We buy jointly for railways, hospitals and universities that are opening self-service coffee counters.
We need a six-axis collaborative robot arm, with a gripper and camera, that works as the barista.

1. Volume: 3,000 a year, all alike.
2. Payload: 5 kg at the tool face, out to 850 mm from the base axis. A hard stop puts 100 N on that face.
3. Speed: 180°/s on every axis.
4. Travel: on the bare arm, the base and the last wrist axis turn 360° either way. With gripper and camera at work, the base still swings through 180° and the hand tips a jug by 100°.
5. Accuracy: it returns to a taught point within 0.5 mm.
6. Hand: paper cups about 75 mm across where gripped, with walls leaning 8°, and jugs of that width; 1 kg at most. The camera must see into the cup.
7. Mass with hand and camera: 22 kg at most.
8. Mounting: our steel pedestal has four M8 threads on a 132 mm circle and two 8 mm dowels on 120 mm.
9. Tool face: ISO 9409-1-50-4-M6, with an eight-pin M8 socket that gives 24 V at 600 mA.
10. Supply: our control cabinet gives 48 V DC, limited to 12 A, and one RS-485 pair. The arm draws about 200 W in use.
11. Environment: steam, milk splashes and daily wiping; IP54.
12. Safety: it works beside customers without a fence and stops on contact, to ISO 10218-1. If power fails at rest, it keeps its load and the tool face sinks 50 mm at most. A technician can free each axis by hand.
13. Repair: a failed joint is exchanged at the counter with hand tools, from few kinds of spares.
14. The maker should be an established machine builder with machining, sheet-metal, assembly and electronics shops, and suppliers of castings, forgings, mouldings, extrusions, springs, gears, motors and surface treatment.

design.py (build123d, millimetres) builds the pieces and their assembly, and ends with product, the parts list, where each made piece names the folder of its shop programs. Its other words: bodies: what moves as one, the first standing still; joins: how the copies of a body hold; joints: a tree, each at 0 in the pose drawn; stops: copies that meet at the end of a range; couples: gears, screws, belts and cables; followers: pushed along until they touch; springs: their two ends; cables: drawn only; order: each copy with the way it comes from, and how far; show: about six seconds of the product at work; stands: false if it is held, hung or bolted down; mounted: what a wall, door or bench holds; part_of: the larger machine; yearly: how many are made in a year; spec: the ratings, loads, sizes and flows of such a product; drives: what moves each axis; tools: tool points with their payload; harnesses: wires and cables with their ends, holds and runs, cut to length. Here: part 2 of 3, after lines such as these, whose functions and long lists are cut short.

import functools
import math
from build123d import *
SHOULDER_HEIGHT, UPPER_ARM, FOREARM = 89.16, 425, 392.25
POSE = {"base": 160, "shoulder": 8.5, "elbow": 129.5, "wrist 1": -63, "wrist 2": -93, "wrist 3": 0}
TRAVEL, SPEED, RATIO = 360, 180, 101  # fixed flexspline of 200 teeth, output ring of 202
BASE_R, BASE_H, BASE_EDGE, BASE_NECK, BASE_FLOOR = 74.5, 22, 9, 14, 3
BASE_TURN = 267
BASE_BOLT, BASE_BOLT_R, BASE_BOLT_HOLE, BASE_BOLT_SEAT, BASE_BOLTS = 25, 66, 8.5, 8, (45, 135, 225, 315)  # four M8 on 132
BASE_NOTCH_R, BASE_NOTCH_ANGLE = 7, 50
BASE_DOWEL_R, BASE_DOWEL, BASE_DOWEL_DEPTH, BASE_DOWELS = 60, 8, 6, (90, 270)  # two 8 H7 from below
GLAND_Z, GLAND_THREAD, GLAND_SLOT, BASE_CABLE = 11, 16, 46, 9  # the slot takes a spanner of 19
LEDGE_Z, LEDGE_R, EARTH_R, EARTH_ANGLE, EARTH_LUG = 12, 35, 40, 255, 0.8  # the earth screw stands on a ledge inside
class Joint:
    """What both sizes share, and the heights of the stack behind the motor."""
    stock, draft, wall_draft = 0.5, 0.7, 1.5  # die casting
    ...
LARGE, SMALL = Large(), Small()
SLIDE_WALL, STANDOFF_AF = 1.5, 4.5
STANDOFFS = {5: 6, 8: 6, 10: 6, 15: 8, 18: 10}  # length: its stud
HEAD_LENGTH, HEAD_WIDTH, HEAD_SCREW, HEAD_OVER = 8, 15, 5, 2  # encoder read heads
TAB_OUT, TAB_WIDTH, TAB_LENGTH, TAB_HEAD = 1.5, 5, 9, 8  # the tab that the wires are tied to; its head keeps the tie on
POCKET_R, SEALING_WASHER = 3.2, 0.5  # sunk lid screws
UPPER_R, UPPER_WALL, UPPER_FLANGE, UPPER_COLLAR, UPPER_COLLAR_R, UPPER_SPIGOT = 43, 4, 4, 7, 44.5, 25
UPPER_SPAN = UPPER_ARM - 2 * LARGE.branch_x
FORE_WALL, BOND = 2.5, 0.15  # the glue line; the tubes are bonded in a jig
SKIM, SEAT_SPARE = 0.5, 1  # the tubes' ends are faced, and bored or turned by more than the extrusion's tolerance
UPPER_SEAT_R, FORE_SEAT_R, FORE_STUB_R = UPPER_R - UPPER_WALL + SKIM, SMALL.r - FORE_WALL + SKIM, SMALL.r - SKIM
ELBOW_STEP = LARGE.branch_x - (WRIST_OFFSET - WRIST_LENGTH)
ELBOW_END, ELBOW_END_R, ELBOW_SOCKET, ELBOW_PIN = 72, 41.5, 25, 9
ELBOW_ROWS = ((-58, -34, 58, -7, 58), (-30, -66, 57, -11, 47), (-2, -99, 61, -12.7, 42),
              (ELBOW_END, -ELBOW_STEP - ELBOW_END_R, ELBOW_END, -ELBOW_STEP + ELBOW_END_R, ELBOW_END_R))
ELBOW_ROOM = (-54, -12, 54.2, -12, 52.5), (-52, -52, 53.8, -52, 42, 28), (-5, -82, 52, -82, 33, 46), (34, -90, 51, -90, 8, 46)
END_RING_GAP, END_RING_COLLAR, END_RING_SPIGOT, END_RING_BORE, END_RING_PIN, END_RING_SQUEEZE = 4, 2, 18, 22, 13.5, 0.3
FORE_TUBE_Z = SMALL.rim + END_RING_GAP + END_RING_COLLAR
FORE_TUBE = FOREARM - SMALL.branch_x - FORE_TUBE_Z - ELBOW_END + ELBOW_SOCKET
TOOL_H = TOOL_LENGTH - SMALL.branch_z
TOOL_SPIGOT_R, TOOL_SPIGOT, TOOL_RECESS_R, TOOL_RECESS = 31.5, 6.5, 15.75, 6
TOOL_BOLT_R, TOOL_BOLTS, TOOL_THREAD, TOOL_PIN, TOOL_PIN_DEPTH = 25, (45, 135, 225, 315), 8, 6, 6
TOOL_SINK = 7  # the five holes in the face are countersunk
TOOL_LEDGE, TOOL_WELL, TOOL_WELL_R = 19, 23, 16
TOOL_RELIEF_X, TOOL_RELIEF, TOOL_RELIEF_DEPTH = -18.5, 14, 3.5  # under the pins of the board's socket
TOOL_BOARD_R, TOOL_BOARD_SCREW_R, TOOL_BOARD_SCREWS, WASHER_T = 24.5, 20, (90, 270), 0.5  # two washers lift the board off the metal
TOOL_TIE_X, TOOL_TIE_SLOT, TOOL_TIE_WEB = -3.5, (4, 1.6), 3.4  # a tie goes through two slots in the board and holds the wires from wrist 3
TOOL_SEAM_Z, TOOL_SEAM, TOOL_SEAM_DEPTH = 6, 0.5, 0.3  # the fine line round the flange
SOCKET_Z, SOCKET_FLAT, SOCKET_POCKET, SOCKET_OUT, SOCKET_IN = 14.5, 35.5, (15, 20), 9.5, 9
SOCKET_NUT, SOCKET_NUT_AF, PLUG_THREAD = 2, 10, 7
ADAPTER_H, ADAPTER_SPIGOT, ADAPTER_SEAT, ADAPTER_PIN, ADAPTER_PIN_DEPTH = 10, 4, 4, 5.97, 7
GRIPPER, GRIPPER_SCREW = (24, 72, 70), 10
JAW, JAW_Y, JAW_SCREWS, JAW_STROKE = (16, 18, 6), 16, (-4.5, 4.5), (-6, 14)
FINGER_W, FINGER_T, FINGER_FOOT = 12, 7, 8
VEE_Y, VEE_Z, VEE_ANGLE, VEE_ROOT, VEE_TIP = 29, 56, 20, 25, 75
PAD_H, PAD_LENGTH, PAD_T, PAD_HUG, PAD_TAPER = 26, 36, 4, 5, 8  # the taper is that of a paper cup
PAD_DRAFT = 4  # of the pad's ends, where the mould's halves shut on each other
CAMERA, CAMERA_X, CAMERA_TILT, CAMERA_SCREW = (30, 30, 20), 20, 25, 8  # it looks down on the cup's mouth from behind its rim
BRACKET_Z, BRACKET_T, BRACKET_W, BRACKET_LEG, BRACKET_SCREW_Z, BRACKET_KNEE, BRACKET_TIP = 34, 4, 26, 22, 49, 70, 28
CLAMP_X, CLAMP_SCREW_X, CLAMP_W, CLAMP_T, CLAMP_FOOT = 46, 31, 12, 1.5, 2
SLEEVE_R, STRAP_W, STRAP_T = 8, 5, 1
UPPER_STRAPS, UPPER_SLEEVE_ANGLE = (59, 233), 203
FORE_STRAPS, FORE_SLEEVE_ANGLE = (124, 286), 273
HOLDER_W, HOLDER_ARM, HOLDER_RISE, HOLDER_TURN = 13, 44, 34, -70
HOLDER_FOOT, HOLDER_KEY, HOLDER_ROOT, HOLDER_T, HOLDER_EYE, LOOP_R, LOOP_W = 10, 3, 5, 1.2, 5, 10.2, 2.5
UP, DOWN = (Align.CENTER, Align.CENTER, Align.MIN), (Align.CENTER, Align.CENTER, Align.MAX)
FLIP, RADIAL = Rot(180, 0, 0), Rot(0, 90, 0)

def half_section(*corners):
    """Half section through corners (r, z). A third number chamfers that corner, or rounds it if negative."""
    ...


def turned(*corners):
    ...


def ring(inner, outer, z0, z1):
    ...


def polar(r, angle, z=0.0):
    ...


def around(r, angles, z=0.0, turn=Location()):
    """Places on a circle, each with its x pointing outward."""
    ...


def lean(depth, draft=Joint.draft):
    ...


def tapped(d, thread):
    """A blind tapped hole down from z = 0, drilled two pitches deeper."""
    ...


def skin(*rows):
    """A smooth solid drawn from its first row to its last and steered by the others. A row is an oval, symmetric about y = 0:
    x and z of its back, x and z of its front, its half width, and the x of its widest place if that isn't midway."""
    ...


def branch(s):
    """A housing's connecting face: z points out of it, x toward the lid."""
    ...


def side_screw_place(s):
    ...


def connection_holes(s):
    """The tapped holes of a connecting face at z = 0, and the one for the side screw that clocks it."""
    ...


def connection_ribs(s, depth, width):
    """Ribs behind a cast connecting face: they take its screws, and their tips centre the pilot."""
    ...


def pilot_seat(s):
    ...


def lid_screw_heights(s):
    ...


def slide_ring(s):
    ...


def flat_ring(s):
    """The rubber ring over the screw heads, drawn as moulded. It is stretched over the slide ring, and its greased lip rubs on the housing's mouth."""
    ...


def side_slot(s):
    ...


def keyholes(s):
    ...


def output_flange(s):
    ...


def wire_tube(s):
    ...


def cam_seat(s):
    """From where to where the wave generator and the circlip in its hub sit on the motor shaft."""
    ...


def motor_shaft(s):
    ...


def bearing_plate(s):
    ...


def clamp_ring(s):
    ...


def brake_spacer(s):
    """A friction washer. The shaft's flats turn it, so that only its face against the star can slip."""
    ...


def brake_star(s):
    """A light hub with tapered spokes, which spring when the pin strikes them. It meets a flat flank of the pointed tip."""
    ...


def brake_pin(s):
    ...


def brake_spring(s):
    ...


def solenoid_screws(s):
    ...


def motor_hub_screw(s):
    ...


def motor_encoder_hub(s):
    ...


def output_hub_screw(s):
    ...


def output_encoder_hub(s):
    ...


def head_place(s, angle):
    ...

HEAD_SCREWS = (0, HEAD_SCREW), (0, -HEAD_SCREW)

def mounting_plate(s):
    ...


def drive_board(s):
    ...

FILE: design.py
def make_large_slide_ring(): return slide_ring(LARGE)
def make_small_slide_ring(): return slide_ring(SMALL)
def make_large_flat_ring(): return flat_ring(LARGE)
def make_small_flat_ring(): return flat_ring(SMALL)
def make_large_output_flange(): return output_flange(LARGE)
def make_small_output_flange(): return output_flange(SMALL)
def make_large_wire_tube(): return wire_tube(LARGE)
def make_small_wire_tube(): return wire_tube(SMALL)
def make_large_motor_shaft(): return motor_shaft(LARGE)
def make_small_motor_shaft(): return motor_shaft(SMALL)
def make_large_bearing_plate(): return bearing_plate(LARGE)
def make_small_bearing_plate(): return bearing_plate(SMALL)
def make_large_clamp_ring(): return clamp_ring(LARGE)
def make_small_clamp_ring(): return clamp_ring(SMALL)
def make_large_brake_star(): return brake_star(LARGE)
def make_small_brake_star(): return brake_star(SMALL)
def make_large_brake_spacer(): return brake_spacer(LARGE)
def make_small_brake_spacer(): return brake_spacer(SMALL)
def make_large_brake_pin(): return brake_pin(LARGE)
def make_small_brake_pin(): return brake_pin(SMALL)
def make_large_brake_spring(): return brake_spring(LARGE)
def make_small_brake_spring(): return brake_spring(SMALL)
def make_large_motor_encoder_hub(): return motor_encoder_hub(LARGE)
def make_small_motor_encoder_hub(): return motor_encoder_hub(SMALL)
def make_large_output_encoder_hub(): return output_encoder_hub(LARGE)
def make_small_output_encoder_hub(): return output_encoder_hub(SMALL)
def make_large_mounting_plate(): return mounting_plate(LARGE)
def make_small_mounting_plate(): return mounting_plate(SMALL)
def make_large_drive_board(): return drive_board(LARGE)
def make_small_drive_board(): return drive_board(SMALL)


# ================================================================ links
def base_notch(angle):
    """Centre line of the V-shaped seat round a base bolt."""
    at = around(BASE_BOLT_R, [angle])[0]
    return [tuple((at * Pos(polar(length, side * BASE_NOTCH_ANGLE))).position)[:2] for length, side in ((25, -1), (0, 0), (25, 1))]


def make_base_plate():
    s = LARGE
    with BuildPart() as piece:
        revolve(half_section((0, 0), (BASE_R, 0, 0.5), (BASE_R, BASE_EDGE), (s.r, BASE_NECK, -2), (s.r, BASE_H, 0.3), (s.pilot_r, BASE_H, 0.4),
                             (s.pilot_r, LEDGE_Z, -0.5), (LEDGE_R, LEDGE_Z, 0.5), (LEDGE_R, BASE_FLOOR, -2), (0, BASE_FLOOR)), Axis.Z)
        with BuildSketch(Plane.XY.offset(BASE_BOLT_SEAT)):
            for first, bolt, last in map(base_notch, BASE_BOLTS):
                for end in (first, last):
                    SlotCenterPoint((Vector(bolt) + Vector(end)) / 2, end, 2 * BASE_NOTCH_R)
        extrude(amount=BASE_H, mode=Mode.SUBTRACT)
        with Locations(around(BASE_BOLT_R, BASE_BOLTS)):
            Cylinder(BASE_BOLT_HOLE / 2, BASE_H, align=UP, mode=Mode.SUBTRACT)
        with Locations(around(BASE_DOWEL_R, BASE_DOWELS)):
            Cylinder(BASE_DOWEL / 2, BASE_DOWEL_DEPTH, align=UP, mode=Mode.SUBTRACT)
        with Locations((0, 0, BASE_H)):
            add(connection_holes(s), mode=Mode.SUBTRACT)
        with Locations(GLAND_PLACE):  # M16 x 1.5 on a milled flat
            Box(BASE_H, GLAND_SLOT, 20, align=UP, mode=Mode.SUBTRACT)
            Cylinder(GLAND_THREAD / 2, GLAND_FLAT - LEDGE_R + 1, align=DOWN, mode=Mode.SUBTRACT)
        with Locations(EARTH_PLACE):
            add(tapped(4, EARTH_THREAD), mode=Mode.SUBTRACT)
    return piece.part


GLAND_FLAT = LARGE.r - 1.5
GLAND_PLACE = around(GLAND_FLAT, [180], GLAND_Z, RADIAL)[0]
EARTH_PLACE, EARTH_THREAD = around(EARTH_R, [EARTH_ANGLE], LEDGE_Z)[0], 7


def make_upper_tube():
    bore, length, seat = UPPER_R - UPPER_WALL, UPPER_SPAN - 2 * UPPER_COLLAR, UPPER_SPIGOT + SEAT_SPARE
    return turned((UPPER_SEAT_R, 0, 0.4), (UPPER_R, 0), (UPPER_R, length), (UPPER_SEAT_R, length, 0.4), (UPPER_SEAT_R, length - seat), (bore, length - seat - SKIM),
                  (bore, seat + SKIM), (UPPER_SEAT_R, seat))


def make_upper_tube_flange():
    s, spigot, end = LARGE, UPPER_SEAT_R - BOND, UPPER_COLLAR + UPPER_SPIGOT  # bonded spigot
    pilot, bore = s.pilot_r - s.pilot_play, UPPER_R - 2 * UPPER_WALL
    with BuildPart() as piece:
        revolve(half_section((bore, -s.pilot_depth, 1), (pilot, -s.pilot_depth, 0.5), (pilot, 0), (s.r, 0, 0.3), (s.r, UPPER_FLANGE, 1), (UPPER_COLLAR_R, UPPER_FLANGE, -1.5),
                             (UPPER_COLLAR_R, UPPER_COLLAR, 1), (spigot, UPPER_COLLAR), (spigot, end, 1), (bore, end, 0.5)), Axis.Z)
        with Locations(around(s.bolt_r, s.bolts)):
            Cylinder(s.bolt / 2 + 0.25, UPPER_FLANGE, align=UP, mode=Mode.SUBTRACT)
        add(side_slot(s), mode=Mode.SUBTRACT)
    return piece.part


ELBOW_MOUTH = Location(Plane((ELBOW_END, 0, -ELBOW_STEP), (0, 0, 1), (1, 0, 0)))
ELBOW_SCREW = ELBOW_MOUTH * Pos(ELBOW_END_R, 0, -ELBOW_PIN) * RADIAL  # it pins the tube in the socket, beside the bond


def elbow_outside():
    s = LARGE
    return skin((-s.r, s.stock, s.r, s.stock, s.r), *ELBOW_ROWS)


@functools.cache
def elbow_main_core():
    s, wide = LARGE, LARGE.r - LARGE.wall - 0.3
    with BuildPart() as core:
        add(skin((-wide, s.stock, wide, s.stock, wide), *ELBOW_ROOM))
        add(connection_ribs(s, 2 * ELBOW_STEP, s.rib - 1), mode=Mode.SUBTRACT)
    return core.part


def elbow_socket_core():
    r, socket_r, floor = SMALL.r - 0.2, FORE_STUB_R - 0.1, -ELBOW_SOCKET + Joint.stock
    with BuildPart() as core:
        add(turned((0, 0), (socket_r, 0), (socket_r - 0.3, floor), (0, floor)))
        add(skin((2 - r, floor, r - 1, floor, r - 1), (12 - r, floor - 28, r - 2.5, floor - 28, r - 2.5, 6)))
    return ELBOW_MOUTH * core.part


def make_elbow():
    s = LARGE
    with BuildPart() as piece:
        add(elbow_outside())
        split(bisect_by=Plane.XY, keep=Keep.BOTTOM)
        add(elbow_main_core(), mode=Mode.SUBTRACT)
        add(elbow_socket_core(), mode=Mode.SUBTRACT)
        with Locations(ELBOW_MOUTH):  # the forearm tube is bonded in here
            r = FORE_STUB_R + BOND
            add(turned((0, 0.5), (r + 0.9, 0.5), (r, -0.4), (r, -ELBOW_SOCKET), (0, -ELBOW_SOCKET)), mode=Mode.SUBTRACT)
        with Locations(ELBOW_SCREW):
            Cylinder(2, 10, mode=Mode.SUBTRACT)
        add(pilot_seat(s), mode=Mode.SUBTRACT)
        add(connection_holes(s), mode=Mode.SUBTRACT)
    return piece.part


END_RING_SCREW = around(SMALL.r, [180], END_RING_PIN, RADIAL)[0]
FORE_PIN_HOLE = around(SMALL.r, [180], FORE_TUBE_Z + FORE_TUBE - ELBOW_SOCKET + ELBOW_PIN, RADIAL)[0]


def make_forearm_tube():
    r, bore, seat, end = SMALL.r, SMALL.r - FORE_WALL, FORE_TUBE_Z + END_RING_SPIGOT + SEAT_SPARE, FORE_TUBE_Z + FORE_TUBE
    with BuildPart() as piece:
        revolve(half_section((FORE_SEAT_R, FORE_TUBE_Z, 0.4), (r, FORE_TUBE_Z), (r, end - ELBOW_SOCKET), (FORE_STUB_R, end - ELBOW_SOCKET), (FORE_STUB_R, end, 0.3),
                             (bore, end), (bore, seat + SKIM), (FORE_SEAT_R, seat)), Axis.Z)
        with Locations(END_RING_SCREW):
            Cylinder(1.5, 4 * FORE_WALL, mode=Mode.SUBTRACT)
        with Locations(FORE_PIN_HOLE):
            Cylinder(2.1, 4 * FORE_WALL, mode=Mode.SUBTRACT)
    return piece.part


def make_forearm_end_ring():
    """Bonded into the tube; a spanner reaches the screws through its waist."""
    s, spigot, end, roof = SMALL, FORE_SEAT_R - BOND, FORE_TUBE_Z + END_RING_SPIGOT, SMALL.rim + END_RING_GAP
    pilot, land, bore = s.pilot_r - s.pilot_play, s.slide_r + SLIDE_WALL, SMALL.r - FORE_WALL - 3
    with BuildPart() as piece:
        revolve(half_section((END_RING_BORE, -s.pilot_depth, 1), (pilot, -s.pilot_depth, 0.5), (pilot, 0), (s.r, 0, 0.3), (s.r, s.rim), (s.hub_r, s.rim),
                             (s.hub_r, roof - 0.5), (land, roof - 0.5), (land, roof), (s.r, roof), (s.r, FORE_TUBE_Z, 0.3), (spigot, FORE_TUBE_Z), (spigot, end, 1),
                             (bore, end, 0.5), (bore, FORE_TUBE_Z + 1), (END_RING_BORE, FORE_TUBE_Z + 1, 1)), Axis.Z)
        add(keyholes(s), mode=Mode.SUBTRACT)
        add(side_slot(s), mode=Mode.SUBTRACT)
        with Locations(END_RING_SCREW):
            Cylinder(1.55, 6, align=DOWN, mode=Mode.SUBTRACT)
    return piece.part


def make_forearm_flat_ring():
    """Nothing turns here, so this ring is squeezed between the flanks of the end ring's waist."""
    s = SMALL
    return ring(s.slide_r + SLIDE_WALL - 0.2, s.r - 0.1, s.rim - END_RING_SQUEEZE, s.rim + END_RING_GAP + END_RING_SQUEEZE)


SOCKET_PLACE = Pos(SOCKET_FLAT, 0, -SOCKET_Z) * RADIAL


def make_tool_flange():
    s, face = SMALL, -TOOL_H
    with BuildPart() as piece:
        revolve(half_section((0, face + TOOL_RECESS), (TOOL_RECESS_R, face + TOOL_RECESS), (TOOL_RECESS_R, face, 0.5), (TOOL_SPIGOT_R, face, 1),
                             (TOOL_SPIGOT_R, face + TOOL_SPIGOT), (s.r, face + TOOL_SPIGOT, 1.5), (s.r, 0, 0.3), (s.pilot_r, 0, 0.4), (s.pilot_r, -TOOL_LEDGE),
                             (TOOL_WELL_R, -TOOL_LEDGE), (TOOL_WELL_R, -TOOL_WELL), (0, -TOOL_WELL)), Axis.Z)
        add(ring(s.r - TOOL_SEAM_DEPTH, s.r, -TOOL_SEAM_Z - TOOL_SEAM, -TOOL_SEAM_Z), mode=Mode.SUBTRACT)
        with Locations(around(TOOL_BOLT_R, TOOL_BOLTS, face, FLIP)):
            add(tapped(6, TOOL_THREAD), mode=Mode.SUBTRACT)
        with Locations((TOOL_BOLT_R, 0, face)):
            Cylinder(TOOL_PIN / 2, TOOL_PIN_DEPTH, align=UP, mode=Mode.SUBTRACT)
        with Locations(around(TOOL_BOLT_R, (0, *TOOL_BOLTS), face)):
            Cone(TOOL_SINK / 2, 0, TOOL_SINK / 2, align=UP, mode=Mode.SUBTRACT)
        with Locations(around(TOOL_BOARD_SCREW_R, TOOL_BOARD_SCREWS, -TOOL_LEDGE)):
            add(tapped(3, 6), mode=Mode.SUBTRACT)
        with BuildSketch(Plane.XY.offset(-TOOL_LEDGE)):
            SlotCenterPoint((TOOL_RELIEF_X / 2, 0), (TOOL_RELIEF_X, 0), TOOL_RELIEF)
        extrude(amount=-TOOL_RELIEF_DEPTH, mode=Mode.SUBTRACT)
        add(connection_holes(s), mode=Mode.SUBTRACT)
        with BuildSketch(Plane(SOCKET_PLACE)):
            RectangleRounded(*SOCKET_POCKET, 3)
        extrude(amount=5, mode=Mode.SUBTRACT)
        with Locations(SOCKET_PLACE):  # M8 x 1 for the tool socket
            Cylinder(4, SOCKET_IN + 1, align=DOWN, mode=Mode.SUBTRACT)
    return piece.part


def make_tool_board():
    with BuildPart() as piece:
        with BuildSketch():
            Circle(TOOL_BOARD_R)
            with Locations(around(TOOL_BOARD_SCREW_R, TOOL_BOARD_SCREWS)):
                Circle(1.6, mode=Mode.SUBTRACT)
            with Locations([(TOOL_TIE_X, side * (TOOL_TIE_WEB + TOOL_TIE_SLOT[1]) / 2) for side in (1, -1)]):
                SlotOverall(*TOOL_TIE_SLOT, mode=Mode.SUBTRACT)
        extrude(amount=Joint.board)
    return piece.part


# ================================================================ hand, camera and cable fittings
GRIPPER_SCREWS = (0, GRIPPER_SCREW), (0, -GRIPPER_SCREW)
CAMERA_SCREWS = CAMERA_SCREW, -CAMERA_SCREW


def make_gripper_adapter():
    spigot = TOOL_RECESS_R - Joint.close_play
    with BuildPart() as piece:  # mates with ISO 9409-1-50-4-M6
        revolve(half_section((0, -ADAPTER_SPIGOT), (spigot, -ADAPTER_SPIGOT, 0.5), (spigot, 0), (TOOL_SPIGOT_R, 0, 0.5), (TOOL_SPIGOT_R, ADAPTER_H, 0.5), (0, ADAPTER_H)), Axis.Z)
        with Locations(around(TOOL_BOLT_R, TOOL_BOLTS, ADAPTER_H)):
            CounterBoreHole(3.3, 5.25, ADAPTER_H - ADAPTER_SEAT)
        with Locations([Pos(x, y, -ADAPTER_SPIGOT) * FLIP for x, y in GRIPPER_SCREWS]):
            CounterBoreHole(2.75, 4.5, ADAPTER_SPIGOT + ADAPTER_SEAT)
        with Locations((TOOL_BOLT_R, 0, 0)):  # tight for the dowel, and blind, so that it can't work out
            Cylinder(ADAPTER_PIN / 2, ADAPTER_PIN_DEPTH, align=UP, mode=Mode.SUBTRACT)
    return piece.part


def make_gripper_case():
    thick, wide, high = GRIPPER
    with BuildPart() as piece:
        with BuildSketch():
            RectangleRounded(thick, wide, 3)
        extrude(amount=high)
        with Locations((0, 0, high)):  # the head with the jaws' guides
            Box(thick, wide + 14, 14, align=DOWN)
        for side in (1, -1):
            with Locations((0, side * (JAW_Y + sum(JAW_STROKE) / 2), high)):
                length = JAW[1] + JAW_STROKE[1] - JAW_STROKE[0]
                Box(8.1, length, 8, mode=Mode.SUBTRACT)
                with Locations((0, 0, -6)):
                    Box(14.1, length, 4.1, mode=Mode.SUBTRACT)
        with Locations(*GRIPPER_SCREWS):
            Cylinder(2.5, 9, align=UP, mode=Mode.SUBTRACT)
        with Locations([Pos(thick / 2, y, BRACKET_SCREW_Z) * RADIAL for y in CAMERA_SCREWS]):
            Cylinder(1.5, 6, align=DOWN, mode=Mode.SUBTRACT)
    return piece.part


def make_gripper_jaw():
    with BuildPart() as piece:
        with Locations((0, 0, JAW[2])):
            Box(JAW[0], JAW[1], JAW[2] - 0.3, align=DOWN)
        Box(8, JAW[1], 10)
        with Locations((0, 0, -6)):
            Box(14, JAW[1], 4)
        with Locations([(0, y, JAW[2]) for y in JAW_SCREWS]):
            Cylinder(2, 8, align=DOWN, mode=Mode.SUBTRACT)
    return piece.part


def finger_section():
    vee = [(VEE_Y - abs(z - VEE_Z) * math.tan(math.radians(VEE_ANGLE)), z) for z in (VEE_ROOT, VEE_Z, VEE_TIP)]
    back, heel = [(y + FINGER_T, z) for y, z in vee], -JAW[1] / 2
    with BuildSketch(Plane.YZ) as outline:
        Polygon((heel, 0), (back[0][0], 0), *back, *vee[::-1], (vee[0][0], FINGER_FOOT), (heel, FINGER_FOOT), align=None)
        fillet(outline.vertices(), 1)
    return outline.sketch


def make_finger():
    """Cut from plate; with its pad, the vee takes cups that are 66 to 86 where it grips them."""
    with BuildPart() as piece:
        extrude(finger_section(), amount=FINGER_W / 2, both=True)
        with Locations([(0, y, 0) for y in JAW_SCREWS]):
            Cylinder(2.25, FINGER_FOOT, align=UP, mode=Mode.SUBTRACT)
    return piece.part


def vee_band(front, back, length):
    """The section of a band along the finger's vee, about the vee's apex. Its ends lean in toward the front."""
    def line(y, end):
        return [(y - lean(abs(z), VEE_ANGLE), z) for z in (-end, 0, end)]
    with BuildSketch(Plane.YZ) as band:
        Polygon(*line(back, length / 2), *line(front, length / 2 - lean(back - front, PAD_DRAFT))[::-1], align=None)
    return band.sketch


def pad_blank():
    slope = PAD_H / 2 * math.tan(math.radians(PAD_TAPER))
    with BuildPart() as blank:
        loft([Pos(side * PAD_H / 2, 0, 0) * vee_band(side * slope - PAD_T, PAD_HUG, PAD_LENGTH) for side in (-1, 1)])
    return blank.part


def make_finger_pad():
    """Bonded over the finger. It is thicker toward the cup's foot, and is turned over for the other finger."""
    with BuildPart() as piece:
        add(pad_blank())
        extrude(Pos(0, -VEE_Y, -VEE_Z) * finger_section(), amount=FINGER_W / 2, both=True, mode=Mode.SUBTRACT)
    return piece.part


KNEE = Pos(BRACKET_KNEE, 0, BRACKET_Z) * Rot(0, -CAMERA_TILT, 0)
CAMERA_PLACE = KNEE * Pos(CAMERA_X, 0, 0)


def make_camera_bracket():
    x0, t, top = GRIPPER[0] / 2, BRACKET_T, BRACKET_Z + BRACKET_LEG
    tip = [(p.X, p.Z) for p in ((KNEE * Pos(BRACKET_TIP, 0, z)).position for z in (-t, 0))]
    heel = BRACKET_KNEE + t * math.tan(math.radians(CAMERA_TILT / 2))
    with BuildPart() as piece:
        outline = half_section((x0, top), (x0, BRACKET_Z - t, -2 * t), (heel, BRACKET_Z - t, -2 * t), *tip, (BRACKET_KNEE, BRACKET_Z, -t), (x0 + t, BRACKET_Z, -t), (x0 + t, top))
        extrude(outline, amount=BRACKET_W / 2, both=True)
        with Locations([at for y in CAMERA_SCREWS for at in (Pos(x0, y, BRACKET_SCREW_Z) * RADIAL, CAMERA_PLACE * Pos(0, y, -t))]):
            Cylinder(1.7, 2 * t + 1, mode=Mode.SUBTRACT)
        with Locations((CLAMP_SCREW_X, 0, BRACKET_Z)):  # M4 for the sleeve's clamp
            Cylinder(2, t, align=DOWN, mode=Mode.SUBTRACT)
    return piece.part


CLAMP_EYE = Pos(CLAMP_X, 0, BRACKET_Z + CLAMP_T + SLEEVE_R) * Rot(90, 0, 0)


def make_sleeve_clamp():
    """A rubber-lined P-clip, DIN 3016, drawn shut."""
    foot = CLAMP_X - CLAMP_SCREW_X + 5
    with BuildPart() as piece:
        with BuildSketch(Plane(CLAMP_EYE)):
            Circle(SLEEVE_R + CLAMP_T)
            with Locations((0, -SLEEVE_R - CLAMP_T)):
                Rectangle(foot, CLAMP_FOOT, align=(Align.MAX, Align.MIN))
            Circle(SLEEVE_R, mode=Mode.SUBTRACT)
        extrude(amount=CLAMP_W / 2, both=True)
        with Locations((CLAMP_SCREW_X, 0, BRACKET_Z)):
            Cylinder(2.15, CLAMP_FOOT, align=UP, mode=Mode.SUBTRACT)
    return piece.part


def make_camera():
    with BuildPart() as piece:
        with BuildSketch():
            RectangleRounded(*CAMERA[:2], 4)
        extrude(amount=CAMERA[2])
        add(turned((0, 1), (7, 1), (7, CAMERA[2] + 8, 0.5), (5, CAMERA[2] + 8), (4, CAMERA[2] + 7), (0, CAMERA[2] + 7)))
        with Locations([(0, y, 0) for y in CAMERA_SCREWS]):
            Cylinder(1.5, 6, align=UP, mode=Mode.SUBTRACT)
    return piece.part


def sleeve_offset(tube_r):
    return tube_r + SLEEVE_R + 0.5


def strap(tube_r):
    """A band round a tube and the sleeve that lies along it at +x."""
    far = sleeve_offset(tube_r)
    touch = math.degrees(math.acos((tube_r - SLEEVE_R) / far))
    with BuildPart() as piece:
        for more, mode in ((STRAP_T, Mode.ADD), (0, Mode.SUBTRACT)):
            with BuildSketch():
                with BuildLine():
                    big = [polar(tube_r + more, a) for a in (touch, 180, -touch)]
                    little = [Vector(far, 0) + Vector(polar(SLEEVE_R + more, a)) for a in (-touch, 0, touch)]
                    ThreePointArc(*big)
                    Line(big[2], little[0])
                    ThreePointArc(*little)
                    Line(little[2], big[0])
                make_face()
            extrude(amount=STRAP_W / 2, both=True, mode=mode)
        with Locations(around(tube_r + STRAP_T + 1.5, [270])):  # its lock
            Box(4, 6, STRAP_W + 2)
    return piece.part


HOLDER_TONGUE = Pos(HOLDER_ROOT, 0, HOLDER_FOOT - HOLDER_T) * Rot(0, -HOLDER_RISE, 0)
HOLDER_LOOP = HOLDER_TONGUE * Pos(HOLDER_ARM + HOLDER_EYE / 2 + LOOP_R, 0, HOLDER_T / 2) * Rot(-90, 0, 0)


def make_cable_holder():
    """A tether from a screw of the base joint's lid to the sleeve. Its post is keyed in the screw's notch, and its tongue gives way to a knock."""
    with BuildPart() as piece:
        with BuildSketch():
            SlotCenterPoint(polar(HOLDER_KEY / 2, LARGE.posts[0] - HOLDER_TURN), (0, 0), 2 * POCKET_R - 0.3)
        extrude(amount=HOLDER_FOOT)
        with BuildSketch(Plane.XY.offset(HOLDER_FOOT)):
            Circle(HOLDER_W / 2)
            split(bisect_by=Plane.YZ, keep=Keep.BOTTOM)
            Rectangle(HOLDER_ROOT, HOLDER_W, align=(Align.MIN, Align.CENTER))
        extrude(amount=-HOLDER_T)
        with BuildSketch(Plane(HOLDER_TONGUE)):
            Rectangle(HOLDER_ARM + HOLDER_EYE, HOLDER_W, align=(Align.MIN, Align.CENTER))
            fillet(vertices().group_by(Axis.X)[-1], 4)
            with Locations((HOLDER_ARM, 0)):
                RectangleRounded(HOLDER_EYE, HOLDER_EYE, 1, mode=Mode.SUBTRACT)
        extrude(amount=HOLDER_T)
        Cylinder(1.7, HOLDER_FOOT, align=UP, mode=Mode.SUBTRACT)
    return piece.part


def make_sleeve_tie():
    with BuildPart() as piece:
        add(ring(LOOP_R, LOOP_R + STRAP_T, -LOOP_W / 2, LOOP_W / 2))
        with Locations((0, LOOP_R + 2, 0)):  # its lock
            Box(4.5, 3.5, LOOP_W + 2)
    return piece.part


# ================================================================ standard parts
CAP_HEAD = {2: (3.8, 1.5), 3: (5.5, 2.5), 4: (7, 3), 5: (8.5, 4), 6: (10, 5), 8: (13, 6)}  # ISO 4762: head, key


def socket_screw(corners, key, top, depth):
    with BuildPart() as piece:
        revolve(half_section(*corners), Axis.Z)
        with BuildSketch(Plane.XY.offset(top)):
            RegularPolygon(key / 2, 6, major_radius=False)
        extrude(amount=-depth, mode=Mode.SUBTRACT)
    return piece.part


def shank(d, length):
    return (0, -length), (d / 2, -length, 0.12 * d), (d / 2, 0)


def cap_screw(d, length):
    head, key = CAP_HEAD[d]
    return socket_screw([*shank(d, length), (head / 2, 0), (head / 2, d, d / 10), (0, d)], key, d, 0.55 * d)


BUTTON_HEAD = {3: (5.7, 1.65, 2), 4: (7.6, 2.2, 2.5)}  # ISO 7380: head, its height, key


def button_screw(d, length, washer=0):
    head, high, key = BUTTON_HEAD[d]
    under = [(d, 0), (d, washer), (head / 2, washer)] if washer else [(head / 2, 0)]
    return socket_screw([*shank(d, length - washer), *under, (head / 2, washer + 0.4), (0.6 * d, washer + high, -1), (0, washer + high)], key, washer + high, 2 * high / 3)


def set_screw(d, length):
    return socket_screw([*shank(d, length), (0, 0)], {2: 0.9, 3: 1.5, 4: 2}[d], 0, 1.5)


def hex_screw(s):
    with BuildPart() as piece:
        revolve(half_section(*shank(s.bolt, s.bolt_length - s.washer_t), (s.washer_r, 0), (s.washer_r, s.washer_t), (0, s.washer_t)), Axis.Z)
        with BuildSketch(Plane.XY.offset(s.washer_t)):
            RegularPolygon(s.hexagon / 2, 6, major_radius=False)
        extrude(amount=s.hex_head)
    return piece.part


def standoff_depth(length):
    return min(length - 1, 6)


def standoff(length):
    with BuildPart() as piece:
        with BuildSketch():
            RegularPolygon(STANDOFF_AF / 2, 6, major_radius=False, rotation=30)
        extrude(amount=length)
        Cylinder(1.5, STANDOFFS[length], align=DOWN)
        with Locations((0, 0, length)):
            Cylinder(1.5, standoff_depth(length), align=DOWN, mode=Mode.SUBTRACT)
    return piece.part


def make_gland():
    with BuildPart() as piece:
        revolve(half_section((0, -8), (8, -8), (8, 0), (7.6, 0), (7.6, 5.5), (10.6, 5.5), (10.6, 19), (7.6, 25), (0, 25)), Axis.Z)
        with BuildSketch():
            RegularPolygon(9.5, 6, major_radius=False, rotation=30)
        extrude(amount=3.5)
        Cylinder(BASE_CABLE / 2, 60, mode=Mode.SUBTRACT)
    return piece.part


def make_tool_socket():
    """Screwed in until its key points the angled plug at the hand, and locked so by its nut."""
    with BuildPart() as piece:  # M8, eight pins, IEC 61076-2-104
        revolve(half_section((0, -SOCKET_IN), (4, -SOCKET_IN), (4, SOCKET_OUT), (3, SOCKET_OUT), (3, 4), (0, 4)), Axis.Z)
        with Locations((0, 0, 4), *around(1.9, [k * 360 / 7 for k in range(7)], 4)):
            Cylinder(0.3, 4, align=UP)
    return piece.part


def make_socket_nut():
    with BuildPart() as piece:
        with BuildSketch():
            RegularPolygon(SOCKET_NUT_AF / 2, 6, major_radius=False, rotation=30)
            Circle(4, mode=Mode.SUBTRACT)
        extrude(amount=SOCKET_NUT)
    return piece.part


def make_tool_plug():
    depth = PLUG_THREAD + 0.5
    with BuildPart() as piece:
        revolve(half_section((4, 0), (5.5, 0), (5.5, 14, -2), (0, 14), (0, depth), (4, depth)), Axis.Z)
        with Locations(Pos(0, 0, 10.5) * RADIAL):
            Cylinder(3.2, 16, align=UP)
    return piece.part


# ================================================================ the chain of frames
# OUTPUT: the frame of each joint's output flange. HOUSING: that of its housing, on the same axis.
def spin(angle):
    return Rot(0, 0, angle)


COUNTER = Pos(0, 0, BASE_BOLT - BASE_BOLT_SEAT)  # the mounting face
BASE = COUNTER * spin(BASE_TURN)
OUTPUT, HOUSING = {}, {}
OUTPUT["base"], HOUSING["base"] = BASE * Pos(0, 0, BASE_H), COUNTER * Pos(0, 0, BASE_H) * spin(POSE["base"])
OUTPUT["shoulder"] = HOUSING["base"] * branch(LARGE)
HOUSING["shoulder"] = OUTPUT["shoulder"] * spin(POSE["shoulder"])
HOUSING["elbow"] = HOUSING["shoulder"] * Pos(UPPER_ARM, 0, 0) * spin(180)
OUTPUT["elbow"] = HOUSING["elbow"] * spin(180 + POSE["elbow"])
HOUSING["wrist 1"] = OUTPUT["elbow"] * Pos(FOREARM, 0, SMALL.branch_z - ELBOW_STEP) * Rot(0, 180, 0)
OUTPUT["wrist 1"] = HOUSING["wrist 1"] * spin(270 - POSE["wrist 1"])
HOUSING["wrist 2"] = OUTPUT["wrist 1"] * branch(SMALL).inverse()
OUTPUT["wrist 2"] = HOUSING["wrist 2"] * spin(POSE["wrist 2"])
HOUSING["wrist 3"] = OUTPUT["wrist 2"] * branch(SMALL).inverse()
OUTPUT["wrist 3"] = HOUSING["wrist 3"] * spin(POSE["wrist 3"])
UPPER_ENDS = [HOUSING[name] * branch(LARGE) for name in ("shoulder", "elbow")]
FORE_START, FORE_END = OUTPUT["elbow"] * ELBOW_MOUTH * Pos(0, 0, -ELBOW_END), HOUSING["wrist 1"] * branch(SMALL)
TOOL = OUTPUT["wrist 3"]
TOOL_FACE = TOOL * Pos(0, 0, -TOOL_H) * FLIP
HAND = TOOL_FACE * Pos(0, 0, ADAPTER_H)

LINKS = ["base", "shoulder", "upper arm", "forearm", "wrist 1", "wrist 2", "tool"]
# joint: its size, the link that carries its housing, the link that carries its output, and the sense of its axis
AXES = {"base": (LARGE, "shoulder", "base", 1), "shoulder": (LARGE, "upper arm", "shoulder", 1), "elbow": (LARGE, "upper arm", "forearm", 1),
        "wrist 1": (SMALL, "forearm", "wrist 1", -1), "wrist 2": (SMALL, "wrist 1", "wrist 2", 1), "wrist 3": (SMALL, "wrist 2", "tool", 1)}


def point(frame, x=0.0, y=0.0, z=0.0):
    return [round(v, 4) for v in (frame * Pos(x, y, z)).position]


def way(frame, x=0.0, y=0.0, z=0.0):
    return [round(v, 7) for v in (frame * Pos(x, y, z)).position - frame.position]


# ================================================================ where each copy stands, what holds it, and when it goes in
# The lids' screws have sealing washers. All others get medium threadlocker, which also seals grease screws, side screws and the tool socket.
PLACES, BODIES = {}, {link: [] for link in LINKS}
JOINS, JOINTS, COUPLES, FOLLOWERS, DRIVES, STOPS, SPRINGS, ORDER, MODULES = [], [], [], [], [], [], [], [], {}


def put(piece, body, places):
    """Adds copies of a piece to a body, and gives their names."""
    places, known = places if isinstance(places, list) else [places], PLACES.setdefault(piece, [])
    names = [f"{piece}-{len(known) + k + 1}" for k in range(len(places))]
    known += places
    BODIES.setdefault(body, []).extend(names)
    return names


def step(names, frame, z, travel, **more):
    """A step of the order: the copies come along the frame's z, from its plus or minus side."""
    return {"put": names, "from": way(frame, z=z), "travel": travel, **more}


def group(name, first, *steps):
    return {"group": name, "steps": [{"put": first}, *steps]}


def join(first, second, how):
    JOINS.append([first[0], second[0], how])


def twisted_on(name, frame, z, s):
    """The screw heads pass the keyholes, and a twist seats them."""
    return step([f"@{name}"], frame, z, 30, turn={"at": point(frame), "axis": way(frame, z=1), "angle": -z * s.twist})

def module(name):
    """One joint module: its copies, its joints and the steps that build it on the bench."""
    s, fixed, moving, sense = AXES[name]
    at, out, fast, pin_body = HOUSING[name], OUTPUT[name], f"{name} rotor", f"{name} brake pin"

    def sized(piece, body, frame, z=0.0):
        return put(f"{s.name} {piece}", body, frame * Pos(0, 0, z))

    def ring_of(piece, body, frame, *pattern):
        return put(piece, body, [frame * place for place in around(*pattern)])

    case, coil, plate = sized("housing", fixed, at), sized("stator", fixed, at), sized("bearing plate", fixed, at)
    seal = sized("shaft seal", fixed, at * Pos(0, 0, s.seal_z + s.seal_w) * FLIP)
    front, rear = [sized("bearing outer ring", fixed, at, z) + sized("bearing inner ring", fast, at, z) for z in (s.front_bearing_z, s.rear_bearing_z)]
    keyed = at * spin(s.motor_angle - 20)  # a key reaches the hubs' set screws from here
    shaft, magnets, cam = sized("motor shaft", fast, keyed), sized("rotor", fast, at), sized("wave generator", fast, keyed)
    preload, cam_clip = sized("preload washer", fixed, at, s.front_seat_z), sized("gear circlip", fast, keyed, cam_seat(s)[0] + 0.1)
    clamp, backing = sized("clamp ring", fixed, at, s.clamp_z), sized("bearing shim", fast, at, s.clamp_z)
    clamp_screws = ring_of("Screw M2x4", fixed, at, s.clamp_screw_r, s.clamp_screws, s.clamp_z + s.clamp_t)
    rear_ring, front_ring = sized("housing O-ring", fixed, at, s.bulkhead_z + s.cord_room / 2), sized("flange O-ring", moving, out, s.gear_z - s.cord_room / 2)
    hat = sized("flexspline", fixed, at)
    gear = hat + sized("cross roller outer ring", fixed, at) + sized("cross roller inner ring", moving, out) + sized("circular spline", moving, out)
    gear_screws = ring_of(f"Screw M{s.bolt}x{s.gear_screw_length}", fixed, at, s.gear_screw_r, s.gear_screws, s.race_z, FLIP)
    flange, tube, eye = sized("output flange", moving, out), sized("wire tube", moving, out), sized("grommet", moving, out)
    nose_seal = sized("output seal", moving, out, s.gear_z - s.seal_w)
    grease = put("Grease screw", moving, out * Pos(-s.grease_r, 0, 0) * FLIP)
    out_screws = ring_of(f"Screw M{s.bolt}x{s.out_screw_length}", moving, out, s.out_screw_r, s.out_screws, s.out_screw_z, FLIP)
    slide, rubber = sized("slide ring", moving, out), sized("flat ring", moving, out)

    brake = at * around(s.pin_r, [s.pin_angle])[0]
    spring, pin = sized("brake spring", fixed, brake, s.spring_z), sized("brake pin", pin_body, brake, s.plate_top)
    magnet, core = sized("solenoid", fixed, brake, s.mount_z), sized("solenoid plunger", f"{name} plunger", brake, s.mount_z)
    clips = [sized("circlip", fast, keyed, z) for z in (s.lower_clip_z, s.upper_clip_z)]
    shims = [sized("brake spacer", fast, keyed, z) for z in (s.star_z - s.shim, s.star_z + s.star_t)]
    wave, star = sized("wave spring", fast, at, s.wave_z), sized("brake star", f"{name} brake star", at * spin(s.pin_angle + 180 / s.star_teeth), s.star_z)

    motor_hub, disc = sized("motor encoder hub", fast, keyed), sized("motor encoder disc", fast, at, s.shaft_end - s.disc)
    output_hub, pole_ring = sized("output encoder hub", moving, keyed * spin(20)), sized("output encoder ring", moving, out, s.ring_z)
    hub_screws = keyed * motor_hub_screw(s), keyed * spin(20) * output_hub_screw(s)
    mount, sleeve = sized("mounting plate", fixed, at, s.mount_z), sized("bush", fixed, at)
    under, over = at * head_place(s, s.motor_head_angle), at * head_place(s, s.output_head_angle)
    motor_head = put("Motor encoder head", fixed, under * Pos(0, 0, s.mount_z - s.head))
    output_head = put("Output encoder head", fixed, over * Pos(0, 0, s.mount_top))
    from_above = put("Screw M2x4", fixed, [under * Pos(*xy, s.mount_top) for xy in HEAD_SCREWS] + [brake * Pos(*xy, s.mount_top) for xy in solenoid_screws(s)])
    from_below = put("Screw M2x4", fixed, [over * Pos(*xy, s.mount_z) * FLIP for xy in HEAD_SCREWS])
    board = sized("drive board", fixed, at, s.board_z)
    lower = ring_of(f"Standoff M3x{s.lower_standoff}", fixed, at, s.post_r, s.posts, s.plate_top)
    middle = ring_of(f"Standoff M3x{s.middle_standoff}", fixed, at, s.post_r, s.posts, s.mount_top)
    upper = [ring_of(f"Standoff M3x{length}", fixed, at, s.post_r, [angle], s.board_top)[0] for angle, length in zip(s.posts, s.upper_standoffs)]

    # The bearings' inner rings are pressed on at the bench. The rear outer ring is clamped in its plate; the front one slides in the housing.
    # The wave generator is bedded in a removable retaining compound, which fills the play at its flats.
    for pair in ((coil, case), (magnets, shaft), (cam, shaft), (tube, flange), (disc, motor_hub), (pole_ring, output_hub)):
        join(*pair, "glue")
    for pair in ((seal, case), (nose_seal, flange), (eye, tube), (rubber, slide), (front[1:], shaft), (rear[1:], shaft)):
        join(*pair, "press")
    for pair in ((clips[0], shaft), (clips[1], shaft), (cam_clip, shaft), (sleeve, mount)):
        join(*pair, "snap")

    def back(names):
        return step(names, at, 1, s.top)

    def ahead(names):
        return step(names, at, -1, s.top)

    def aside(part, side, *steps):
        return group(f"{name} {part}", *steps), side([f"@{name} {part}"])

    # The wave generator goes into the flexspline from its toothed end. The brake's spacers go on with a film of the gear's grease,
    # and a press holds its spring down while the upper circlip is set.
    rear_end = aside("bearing plate", back, plate, back(rear), back(clamp), back(clamp_screws))
    steps = [back(seal), back(coil), back(preload),
             *aside("motor shaft", back, shaft, back(magnets), ahead(front), *rear_end, back(backing), back(clips[0])), back(lower),
             ahead(rear_ring), ahead(gear), ahead(gear_screws), ahead(cam), ahead(cam_clip), ahead(slide), ahead(rubber),
             *aside("output", ahead, flange, back(nose_seal), back(front_ring), back(tube), ahead(eye), ahead(grease)), ahead(out_screws),
             back(spring), back(pin), *map(back, (wave, shims[0], star, shims[1], clips[1])),
             *aside("motor encoder", back, motor_hub, back(disc)), {"put": put("Set screw M2x4", fast, hub_screws[0]), "path": [way(hub_screws[0], z=s.disc_r - s.shaft_r + 2), way(at, z=s.r)]},
             *aside("sensor plate", back, mount, ahead(sleeve), ahead(magnet + core), ahead(motor_head), back(output_head), back(from_above), ahead(from_below)),
             back(middle), *aside("output encoder", back, output_hub, ahead(pole_ring)), {"put": put("Set screw M2x4", moving, hub_screws[1]), "path": [way(hub_screws[1], z=s.disc_r - s.tube_seat + 2), way(at, z=s.r)]},
             back(board), back(upper)]

    on, moves = sorted((fixed, moving), key=LINKS.index)
    JOINTS.append({"name": name, "type": "hinge", "on": on, "moves": moves, "at": point(at), "axis": way(at, z=sense), "range": [-TRAVEL, TRAVEL]})
    JOINTS.append({"name": fast, "type": "hinge", "on": fixed, "moves": fast, "at": point(at, z=s.stack_z), "axis": way(at, z=sense)})
    COUPLES.append({"follows": fast, "drive": name, "ratio": RATIO if moves == moving else -RATIO, "between": cam + (gear[-1:] if moves == moving else hat), "unit": True})
    DRIVES.append({"joint": name, "by": coil + magnets, "rated": s.rated, "peak": s.peak, "speed": SPEED, "brake": True})
    # Drawn under power: the solenoid holds the pin below the star. Without power the spring lifts it between the teeth.
    JOINTS.append({"name": f"{name} brake", "type": "slide", "on": fixed, "moves": pin_body, "at": point(brake, z=s.plate_z), "axis": way(at, z=1), "range": [0, s.stroke]})
    JOINTS.append({**JOINTS[-1], "name": f"{name} plunger", "moves": f"{name} plunger", "at": point(brake, z=s.mount_z)})
    FOLLOWERS.append({"joint": f"{name} plunger", "between": core + pin, "toward": -1})
    STOPS.extend([{"joint": f"{name} brake", "at": 0, "between": pin + plate}, {"joint": f"{name} brake", "at": s.stroke, "between": pin + magnet},
                  *[{"joint": f"{name} plunger", "at": end, "between": core + magnet} for end in (0, s.stroke)]])
    # The star is held by friction alone, so that the shaft can slip when the pin stops it.
    JOINTS.append({"name": f"{name} brake slip", "type": "hinge", "on": fast, "moves": f"{name} brake star", "at": point(at, z=s.star_z + s.star_t / 2),
                   "axis": way(at, z=1), "holds_by": shims[0] + star})
    SPRINGS.append({"copy": spring[0], "from": [fixed, point(brake, z=s.spring_z)], "to": [pin_body, point(brake, z=s.spring_z + s.spring_fitted)]})
    MODULES[name] = {"board": board[0], "stator": coil[0], "solenoid": magnet[0], "motor head": motor_head[0], "output head": output_head[0], "plate": mount[0]}
    return [case, *steps]


def connection_screws(s, body, frame):
    """The hexagon screws are started before the keyholed flange goes on, and tightened with an open spanner through the gap."""
    return step(put(f"{s.name} joint screw", body, [frame * at for at in around(s.bolt_r, s.bolts, s.rim)]), frame, 1, 20)


def side_screw(s, body, frame, piece="Side screw"):
    place = frame * side_screw_place(s)
    return step(put(piece, body, place), place, 1, 20)


def joint_screws(name):
    return connection_screws(AXES[name][0], AXES[name][2], OUTPUT[name])


def coupled(name, part, z, piece="Side screw"):
    s, _, body, _ = AXES[name]
    return twisted_on(part, OUTPUT[name], z, s), side_screw(s, body, OUTPUT[name], piece)


# base plate, base joint and shoulder joint
base_bolts = put("Screw M8x25", "base", [BASE * at for at in around(BASE_BOLT_R, BASE_BOLTS, BASE_BOLT_SEAT)])
ORDER += [{"put": put("Base plate", "base", BASE)}, step(put("Gland", "base", BASE * GLAND_PLACE), BASE * GLAND_PLACE, 1, 30),
          step(put("Button screw M4x6", "base", BASE * EARTH_PLACE * Pos(0, 0, EARTH_LUG)), BASE, 1, 30), step(base_bolts, BASE, 1, 70)]
for axis in ("base", "shoulder"):
    ORDER += [joint_screws(axis), group(f"{axis} joint", *module(axis)), *coupled(axis, f"{axis} joint", 1)]

# upper tube and elbow joint
upper_tube = put("Upper tube", "upper arm", UPPER_ENDS[0] * Pos(0, 0, UPPER_COLLAR))
upper_flanges = [put("Upper tube flange", "upper arm", end) for end in UPPER_ENDS]
upper_screws = [[*[{"put": put("Screw M4x12", "upper arm", end * at), "path": [way(end, z=20), way(end * at, x=300)]} for at in around(LARGE.bolt_r, LARGE.bolts, UPPER_FLANGE)],
                 side_screw(LARGE, "upper arm", end)] for end in UPPER_ENDS]
for upper_flange in upper_flanges:
    join(upper_flange, upper_tube, "glue")
ORDER += [group("upper tube", upper_tube, *[step(names, end, -1, 40) for names, end in zip(upper_flanges, UPPER_ENDS)]),
          step(["@upper tube"], UPPER_ENDS[0], 1, 20), *upper_screws[0],
          group("elbow joint", *module("elbow")), step(["@elbow joint"], UPPER_ENDS[1], -1, 20), *upper_screws[1]]

# forearm and wrist
elbow, fore_tube, end_ring = put("Elbow", "forearm", OUTPUT["elbow"]), put("Forearm tube", "forearm", FORE_END), put("Forearm end ring", "forearm", FORE_END)
fore_rubber = put("Forearm flat ring", "forearm", FORE_END)
join(fore_tube, elbow, "glue")
join(end_ring, fore_tube, "glue")
join(fore_rubber, end_ring, "press")
ORDER += [group("forearm", elbow, step(fore_tube, FORE_END, -1, 30), step(end_ring, FORE_END, -1, 30),
                *[step(put(piece, "forearm", at), at, 1, 10) for piece, at in (("Set screw M3x5", FORE_END * END_RING_SCREW), ("Set screw M4x6", OUTPUT["elbow"] * ELBOW_SCREW))],
                joint_screws("elbow")),
          *coupled("elbow", "forearm", -1),
          group("wrist 1 joint", *module("wrist 1"), connection_screws(SMALL, "forearm", FORE_END)),
          twisted_on("wrist 1 joint", FORE_END, -1, SMALL), side_screw(SMALL, "forearm", FORE_END),
          {"put": fore_rubber, "in_place": "opened"}]  # it is a closed ring that waits on the tube and is stretched into its groove
for before, axis in (("wrist 1", "wrist 2"), ("wrist 2", "wrist 3")):
    ORDER += [group(f"{axis} joint", *module(axis), joint_screws(before)), *coupled(before, f"{axis} joint", -1)]

# tool flange
board_seats = [TOOL * at for at in around(TOOL_BOARD_SCREW_R, TOOL_BOARD_SCREWS, -TOOL_LEDGE)]
ORDER += [group("tool flange", put("Tool flange", "tool", TOOL), step(put("Washer M3", "tool", board_seats), TOOL, 1, 30),
                step(put("Tool board", "tool", TOOL * Pos(0, 0, WASHER_T - TOOL_LEDGE)), TOOL, 1, 30),
                step(put("Button screw M3x6", "tool", [at * Pos(0, 0, WASHER_T + Joint.board) for at in board_seats]), TOOL, 1, 30),
                *[step(put(piece, "tool", TOOL * SOCKET_PLACE), TOOL * SOCKET_PLACE, 1, 20) for piece in ("Tool socket", "Socket nut")], joint_screws("wrist 3")),
          *coupled("wrist 3", "tool flange", -1, "Screw M3x16")]

# grommets and lids, once the wires are threaded
HOLDER = HOUSING["base"] * around(LARGE.post_r, LARGE.posts[:1], lid_screw_heights(LARGE)[0])[0] * spin(HOLDER_TURN - LARGE.posts[0])
for axis, (size, link, _, _) in AXES.items():
    frame = HOUSING[axis]
    seats = [frame * Pos(polar(size.post_r, angle, z)) for angle, z in zip(size.posts, lid_screw_heights(size))]
    grip = put(f"{size.name} board grommet", link, frame * Pos(0, 0, size.board_z))
    join(grip, [MODULES[axis]["board"]], "snap")
    MODULES[axis]["grommet"] = grip[0]
    ORDER += [step(grip, frame, 1, 30), step(put(f"{size.name} gasket", link, frame * Location(size.rim_plane)), frame, 1, 60), step(put(f"{size.name} lid", link, frame), frame, 1, 60),
              step(put("Lid screw M3x6", link, seats[1:] if axis == "base" else seats), frame, 1, 20)]
ORDER += [step(put("Cable holder", "shoulder", HOLDER), HOLDER, 1, 12), step(put("Lid screw M3x16", "shoulder", HOLDER * Pos(0, 0, HOLDER_FOOT)), HOLDER, 1, 20)]

# hand and camera
SIDES = {"left finger": HAND, "right finger": HAND * spin(180)}
gripper = put("Gripper case", "tool", HAND)
jaws = {name: put("Gripper jaw", name, side * Pos(0, JAW_Y, GRIPPER[2])) for name, side in SIDES.items()}
finger_steps = []
for name, side in SIDES.items():
    root = side * Pos(0, JAW_Y, GRIPPER[2] + JAW[2])
    finger, pad = put("Finger", name, root), put("Finger pad", name, root * Pos(0, VEE_Y, VEE_Z) * Rot(0, 0 if side is HAND else 180, 0))
    join(pad, finger, "glue")
    finger_steps += [group(name, finger, step(pad, side * Rot(90, 0, 0), 1, 20)), step([f"@{name}"], HAND, 1, 20),
                     step(put("Screw M4x14", name, [root * Pos(0, y, FINGER_FOOT) for y in JAW_SCREWS]), HAND, 1, 20)]
    JOINTS.append({"name": name, "type": "slide", "on": "tool", "moves": name, "at": point(side, 0, JAW_Y, GRIPPER[2]), "axis": way(side, y=1), "range": list(JAW_STROKE)})
    STOPS += [{"joint": name, "at": end, "between": jaws[name] + gripper} for end in JAW_STROKE]
    DRIVES.append({"joint": name, "by": gripper + jaws[name], "rated": 50, "peak": 80, "speed": 60, "brake": True})
adapter, dowel = put("Gripper adapter", "tool", TOOL_FACE), put("Dowel 6x10", "tool", TOOL_FACE * Pos(TOOL_BOLT_R, 0, 1 - TOOL_PIN_DEPTH))
join(dowel, adapter, "press")
bracket_screws = [HAND * Pos(GRIPPER[0] / 2 + BRACKET_T, y, BRACKET_SCREW_Z) * RADIAL for y in CAMERA_SCREWS]
TOOL_PLUG = TOOL * SOCKET_PLACE * Pos(0, 0, SOCKET_OUT - PLUG_THREAD)
plug = put("Tool plug", "tool", TOOL_PLUG)
ORDER += [group("hand", gripper + sum(jaws.values(), []), *finger_steps, step(adapter, HAND, -1, 20),
                step(put("Screw M5x12", "tool", [TOOL_FACE * Pos(x, y, ADAPTER_SEAT) * FLIP for x, y in GRIPPER_SCREWS]), HAND, -1, 30), step(dowel, HAND, -1, 20)),
          step(["@hand"], HAND, 1, 20), step(put("Screw M6x10", "tool", [TOOL_FACE * at for at in around(TOOL_BOLT_R, TOOL_BOLTS, ADAPTER_SEAT)]), HAND, 1, 30),
          step(put("Camera bracket", "tool", HAND), bracket_screws[0], 1, 20), step(put("Button screw M3x8", "tool", bracket_screws), bracket_screws[0], 1, 12),
          step(put("Camera", "tool", HAND * CAMERA_PLACE), HAND * CAMERA_PLACE, 1, 20),
          step(put("Button screw M3x8", "tool", [HAND * CAMERA_PLACE * Pos(0, y, -BRACKET_T) * FLIP for y in CAMERA_SCREWS]), HAND * CAMERA_PLACE, -1, 15),
          step(put("Sleeve clamp", "tool", HAND), HAND, 1, 20), step(put("Button screw M4x6", "tool", HAND * Pos(CLAMP_SCREW_X, 0, BRACKET_Z + CLAMP_FOOT)), HAND, 1, 20),
          step(plug, TOOL_PLUG, 1, 12)]

# straps of the tool cable
UPPER_STRAP_PLACES = [UPPER_ENDS[0] * Pos(0, 0, z) * spin(UPPER_SLEEVE_ANGLE) for z in UPPER_STRAPS]
FORE_STRAP_PLACES = [FORE_START * Pos(0, 0, z) * spin(FORE_SLEEVE_ANGLE) for z in FORE_STRAPS]
for names, tube in ((put("Upper strap", "upper arm", UPPER_STRAP_PLACES), upper_tube), (put("Forearm strap", "forearm", FORE_STRAP_PLACES), fore_tube)):
    ORDER.append({"put": names, "in_place": "tied"})
    JOINS += [[copy, tube[0], "tie"] for copy in names]
sleeve_tie = put("Sleeve tie", "shoulder", HOLDER * HOLDER_LOOP)
ORDER.append({"put": sleeve_tie, "in_place": "tied"})
join(sleeve_tie, ["Cable holder-1"], "tie")

# ================================================================ wiring
# Rails: 48 V, 4.2 A in use and limited to 12 A, from the control box through the base cable (2.5 mm2, 17.6 A). It is looped over the large boards
#   in four AWG24 to a pole (5 A each), each on a Nano-Fit contact of its own (6 A). On the elbow's board a time-lag fuse of 5 A feeds forearm,
#   wrist and tool through J7. They take 3.6 A at their rated loads, and 8.5 A for the second of a common peak. Each pole there has four wires
#   (AWG28 in the wrist, 2.2 A each) on four PHD contacts (3 A each).
#   Each drive board makes 12 V (gate drivers), and from that 3.3 V (controller, encoders). If power fails at rest, 470 uF behind a diode
#   keep the gate drivers up for 0.7 s, and these short the motor's windings. The tool board has a fuse of 1 A; it makes 24 V for
#   the M8 socket (0.6 A rated, 1 A in a hard grip, proof against a short) and, apart from that, its own 3.3 V.
#   Mains, its fuse, the supply's current limit and the braking resistor are in the control box. Earth and the cable's screen end on the base plate.
# Each joint: motor on J3 (three half bridges; large 12 A without end and 17 A at peak torque on an MR30 plug, small 2 A and 3 A),
#   brake solenoid on J4 (fused; the motor eases the star off the pin, a pulse of 48 V pushes the pin down, a duty of 25% holds it;
#   it stays off while the controller is in reset), motor encoder on J5, output encoder on J6,
#   wires through the shaft on J1, wires through the branch on J2; these two plugs carry the RS-485 pair as well.
# The wires through a joint are thin, fine-stranded and loose, so that the stretch on the axis alone takes a full turn each way: 3140 degrees a
#   metre on the 115 of a large joint, where AWG24 bears 3440, and 4170 on the 86 of a small one, where AWG28 bears 4410. The board's grommet grips
#   them at one end and a tie or the gland at the other. Only the white and blue bus pair is twisted; that isn't drawn
# The stop button and its contactors are in the control box. The drives first bring the arm to rest; then the 48 V goes, every brake pin
#   springs in, and the gripper's brake keeps the cup. Only when the supply fails do the pins meet turning stars.
# The gripper hangs on the M8 socket. The camera has a USB cable of its own, in the grey sleeve outside.
HARNESSES = []
LINK_NETS = ("+48V", "red"), ("GND", "black"), ("BUS_A", "white"), ("BUS_B", "blue")
CORE_PINS, ARM_PINS, WRIST_PINS = ([1], [2], [3], [4]), ([1, 2, 3, 4], [6, 7, 8, 9], [5], [10]), ([1, 3, 5, 7], [2, 4, 6, 8], [9], [10])  # of these nets
ARM_WIRE, WRIST_WIRE, STRANDS = "AWG24 PTFE flex", "AWG28 PTFE flex", len(ARM_PINS[0])  # the base cable's cores are spliced to these in the base plate
SUPPLY_AMPS, WRIST_FUSE = 12, 5
WRIST_AMPS = 3.6, 2.6, 1.6, 0.6  # into wrist 1, 2, 3 and the tool, with all at their rated load and full speed


def socket(axis, ref, **more):
    return {"board": MODULES[axis]["board"], "ref": ref, **more}


def tie(axis, r, angle=0, lean_in=0.0):
    """Round the neck of a tab on the mounting plate."""
    s, at = AXES[axis][0], HOUSING[axis] * spin(angle)
    return {"tie": MODULES[axis]["plate"], "at": point(at, r, 0, s.mount_z - TAB_LENGTH + 3.5), "along": way(at, -lean_in, 0, 1), "after": MODULES[axis]["plate"]}


def leads(axis, what, unit, ref, angle, start, out, run, wires, pitch, **more):
    """The leads that a unit comes with, from (r, z) on it up past the board's rim to their socket. run: free lengths, holds and places (r, z)."""
    at = HOUSING[axis] * spin(angle)
    HARNESSES.append({"name": f"{axis} {what}", "after": MODULES[axis][unit],
                      "ends": {"unit": {"on": MODULES[axis][unit], "by": "lead", "at": point(at, start[0], 0, start[1]), "out": way(at, *out), "row": way(at, y=1), "pitch": pitch},
                               "plug": socket(axis, ref, after=MODULES[axis]["board"])},
                      "runs": [["unit", *[point(at, item[0], 0, item[1]) if isinstance(item, tuple) else item for item in run], "plug"]],
                      "wires": [[net, f"unit.{k}", f"plug.{k}", *rest] for k, (net, *rest) in enumerate(wires, 1)], **more})


for axis, (size, *_) in AXES.items():
    over, (below, above) = size.board_top + 1.5, size.lengths["motor"]
    leads(axis, "motor", "stator", "J3", size.motor_angle, (size.stator_r - 1.7, size.stack_z + size.stack + size.winding / 2), (1, 0, 0),
          [below, (size.lead_r, size.plate_top), "guard", above], [(net, f"{size.motor_wire} {colour}", size.motor_amps) for net, colour in zip("UVW", ("red", "white", "black"))],
          size.motor_pitch, holds={"guard": tie(axis, size.lead_r, size.motor_angle)})
    leads(axis, "brake", "solenoid", "J4", size.pin_angle, (size.pin_r - size.solenoid_r + 1.2, size.mount_z + size.solenoid_top), (0, 0, 1), [size.lengths["brake"]],
          [("BRAKE_48V", "AWG30 silicone red", 0.1), ("BRAKE", "AWG30 silicone blue", 0.1)], 1)
    for what, ref, angle, z, signals in (("motor", "J5", size.motor_head_angle, size.mount_z - size.head / 2, ("ENC_A", "ENC_B", "ENC_Z")),
                                         ("output", "J6", size.output_head_angle, size.mount_top + size.head / 2, ("SCK", "MISO", "CS"))):
        leads(axis, f"{what} encoder", f"{what} head", ref, angle, (size.disc_r + HEAD_OVER, z), (1, 0, 0),
              [size.lengths[f"{what} encoder"], (size.mount_r, z), (size.rise_r + 1, (z + over) / 2)],
              [(net, f"AWG30 silicone {colour}", 0.02) for net, colour in zip(("+3V3", "GND", *signals), ("red", "black", "yellow", "green", "white", "blue"))], 0.9)


def through_shaft(axis):
    """From the board's grommet down the wire tube."""
    s = AXES[axis][0]
    return [point(HOUSING[axis], z=z) for z in (s.tube_end / 2, 0)]


def gripped(axis):
    s, grommet_copy = AXES[axis][0], MODULES[axis]["grommet"]
    return {"by": grommet_copy, "at": point(HOUSING[axis], z=s.board_z + s.board / 2), "along": way(HOUSING[axis], z=1), "after": grommet_copy}


def branch_tie(axis):
    """The wires that leave by the branch are tied on at the bench, and go into the joint with its sensor plate."""
    return tie(axis, AXES[axis][0].tie_r, lean_in=0.2)


def through_branch(axis):
    """From the tie under the board's J2, past the brake star and out through the branch."""
    s = AXES[axis][0]
    return [point(HOUSING[axis], s.tie_r + 1, 0, s.star_z - 2), point(HOUSING[axis], s.branch_x - 7, 0, s.branch_z + 1)]


def link_wires(kind, amps, a, b=None, plus="+48V"):
    """a, b: the pins at the two ends. The wires of a pole share its current."""
    loads = [(STRANDS, amps / STRANDS)] * 2 + [(1, 0.05)] * 2
    return [[net.replace("+48V", plus), f"a.{start[k % len(start)]}", f"b.{end[k % len(end)]}", f"{kind} {colour}", load]
            for (net, colour), (count, load), start, end in zip(LINK_NETS, loads, a, b or a) for k in range(count)]


def link(name, after, ends, holds, runs, wires, **more):
    HARNESSES.append({"name": name, "after": after, "ends": ends, "holds": holds, "runs": runs, "wires": wires, **more})


def threaded(axis, ref="J1"):
    """The contacts pass the shaft, and then go into their housing."""
    return socket(axis, ref, fitted_in_place=True)


SHOULDER_LOOP = [point(HOUSING["base"], *at) for at in ((50, 2, 82), (56, 18, 70), (62, 26, 52), (63, 8, 40), (62, -12, 50), (57, -6, 65))]  # the slack lies in the branch
INLET, EARTH = BASE * GLAND_PLACE, BASE * EARTH_PLACE
STRIPPED = GLAND_FLAT - LEDGE_R + 3
base_cores = zip((*LINK_NETS, ("PE", "green-yellow")), (SUPPLY_AMPS, SUPPLY_AMPS, 0.05, 0.05, 0))
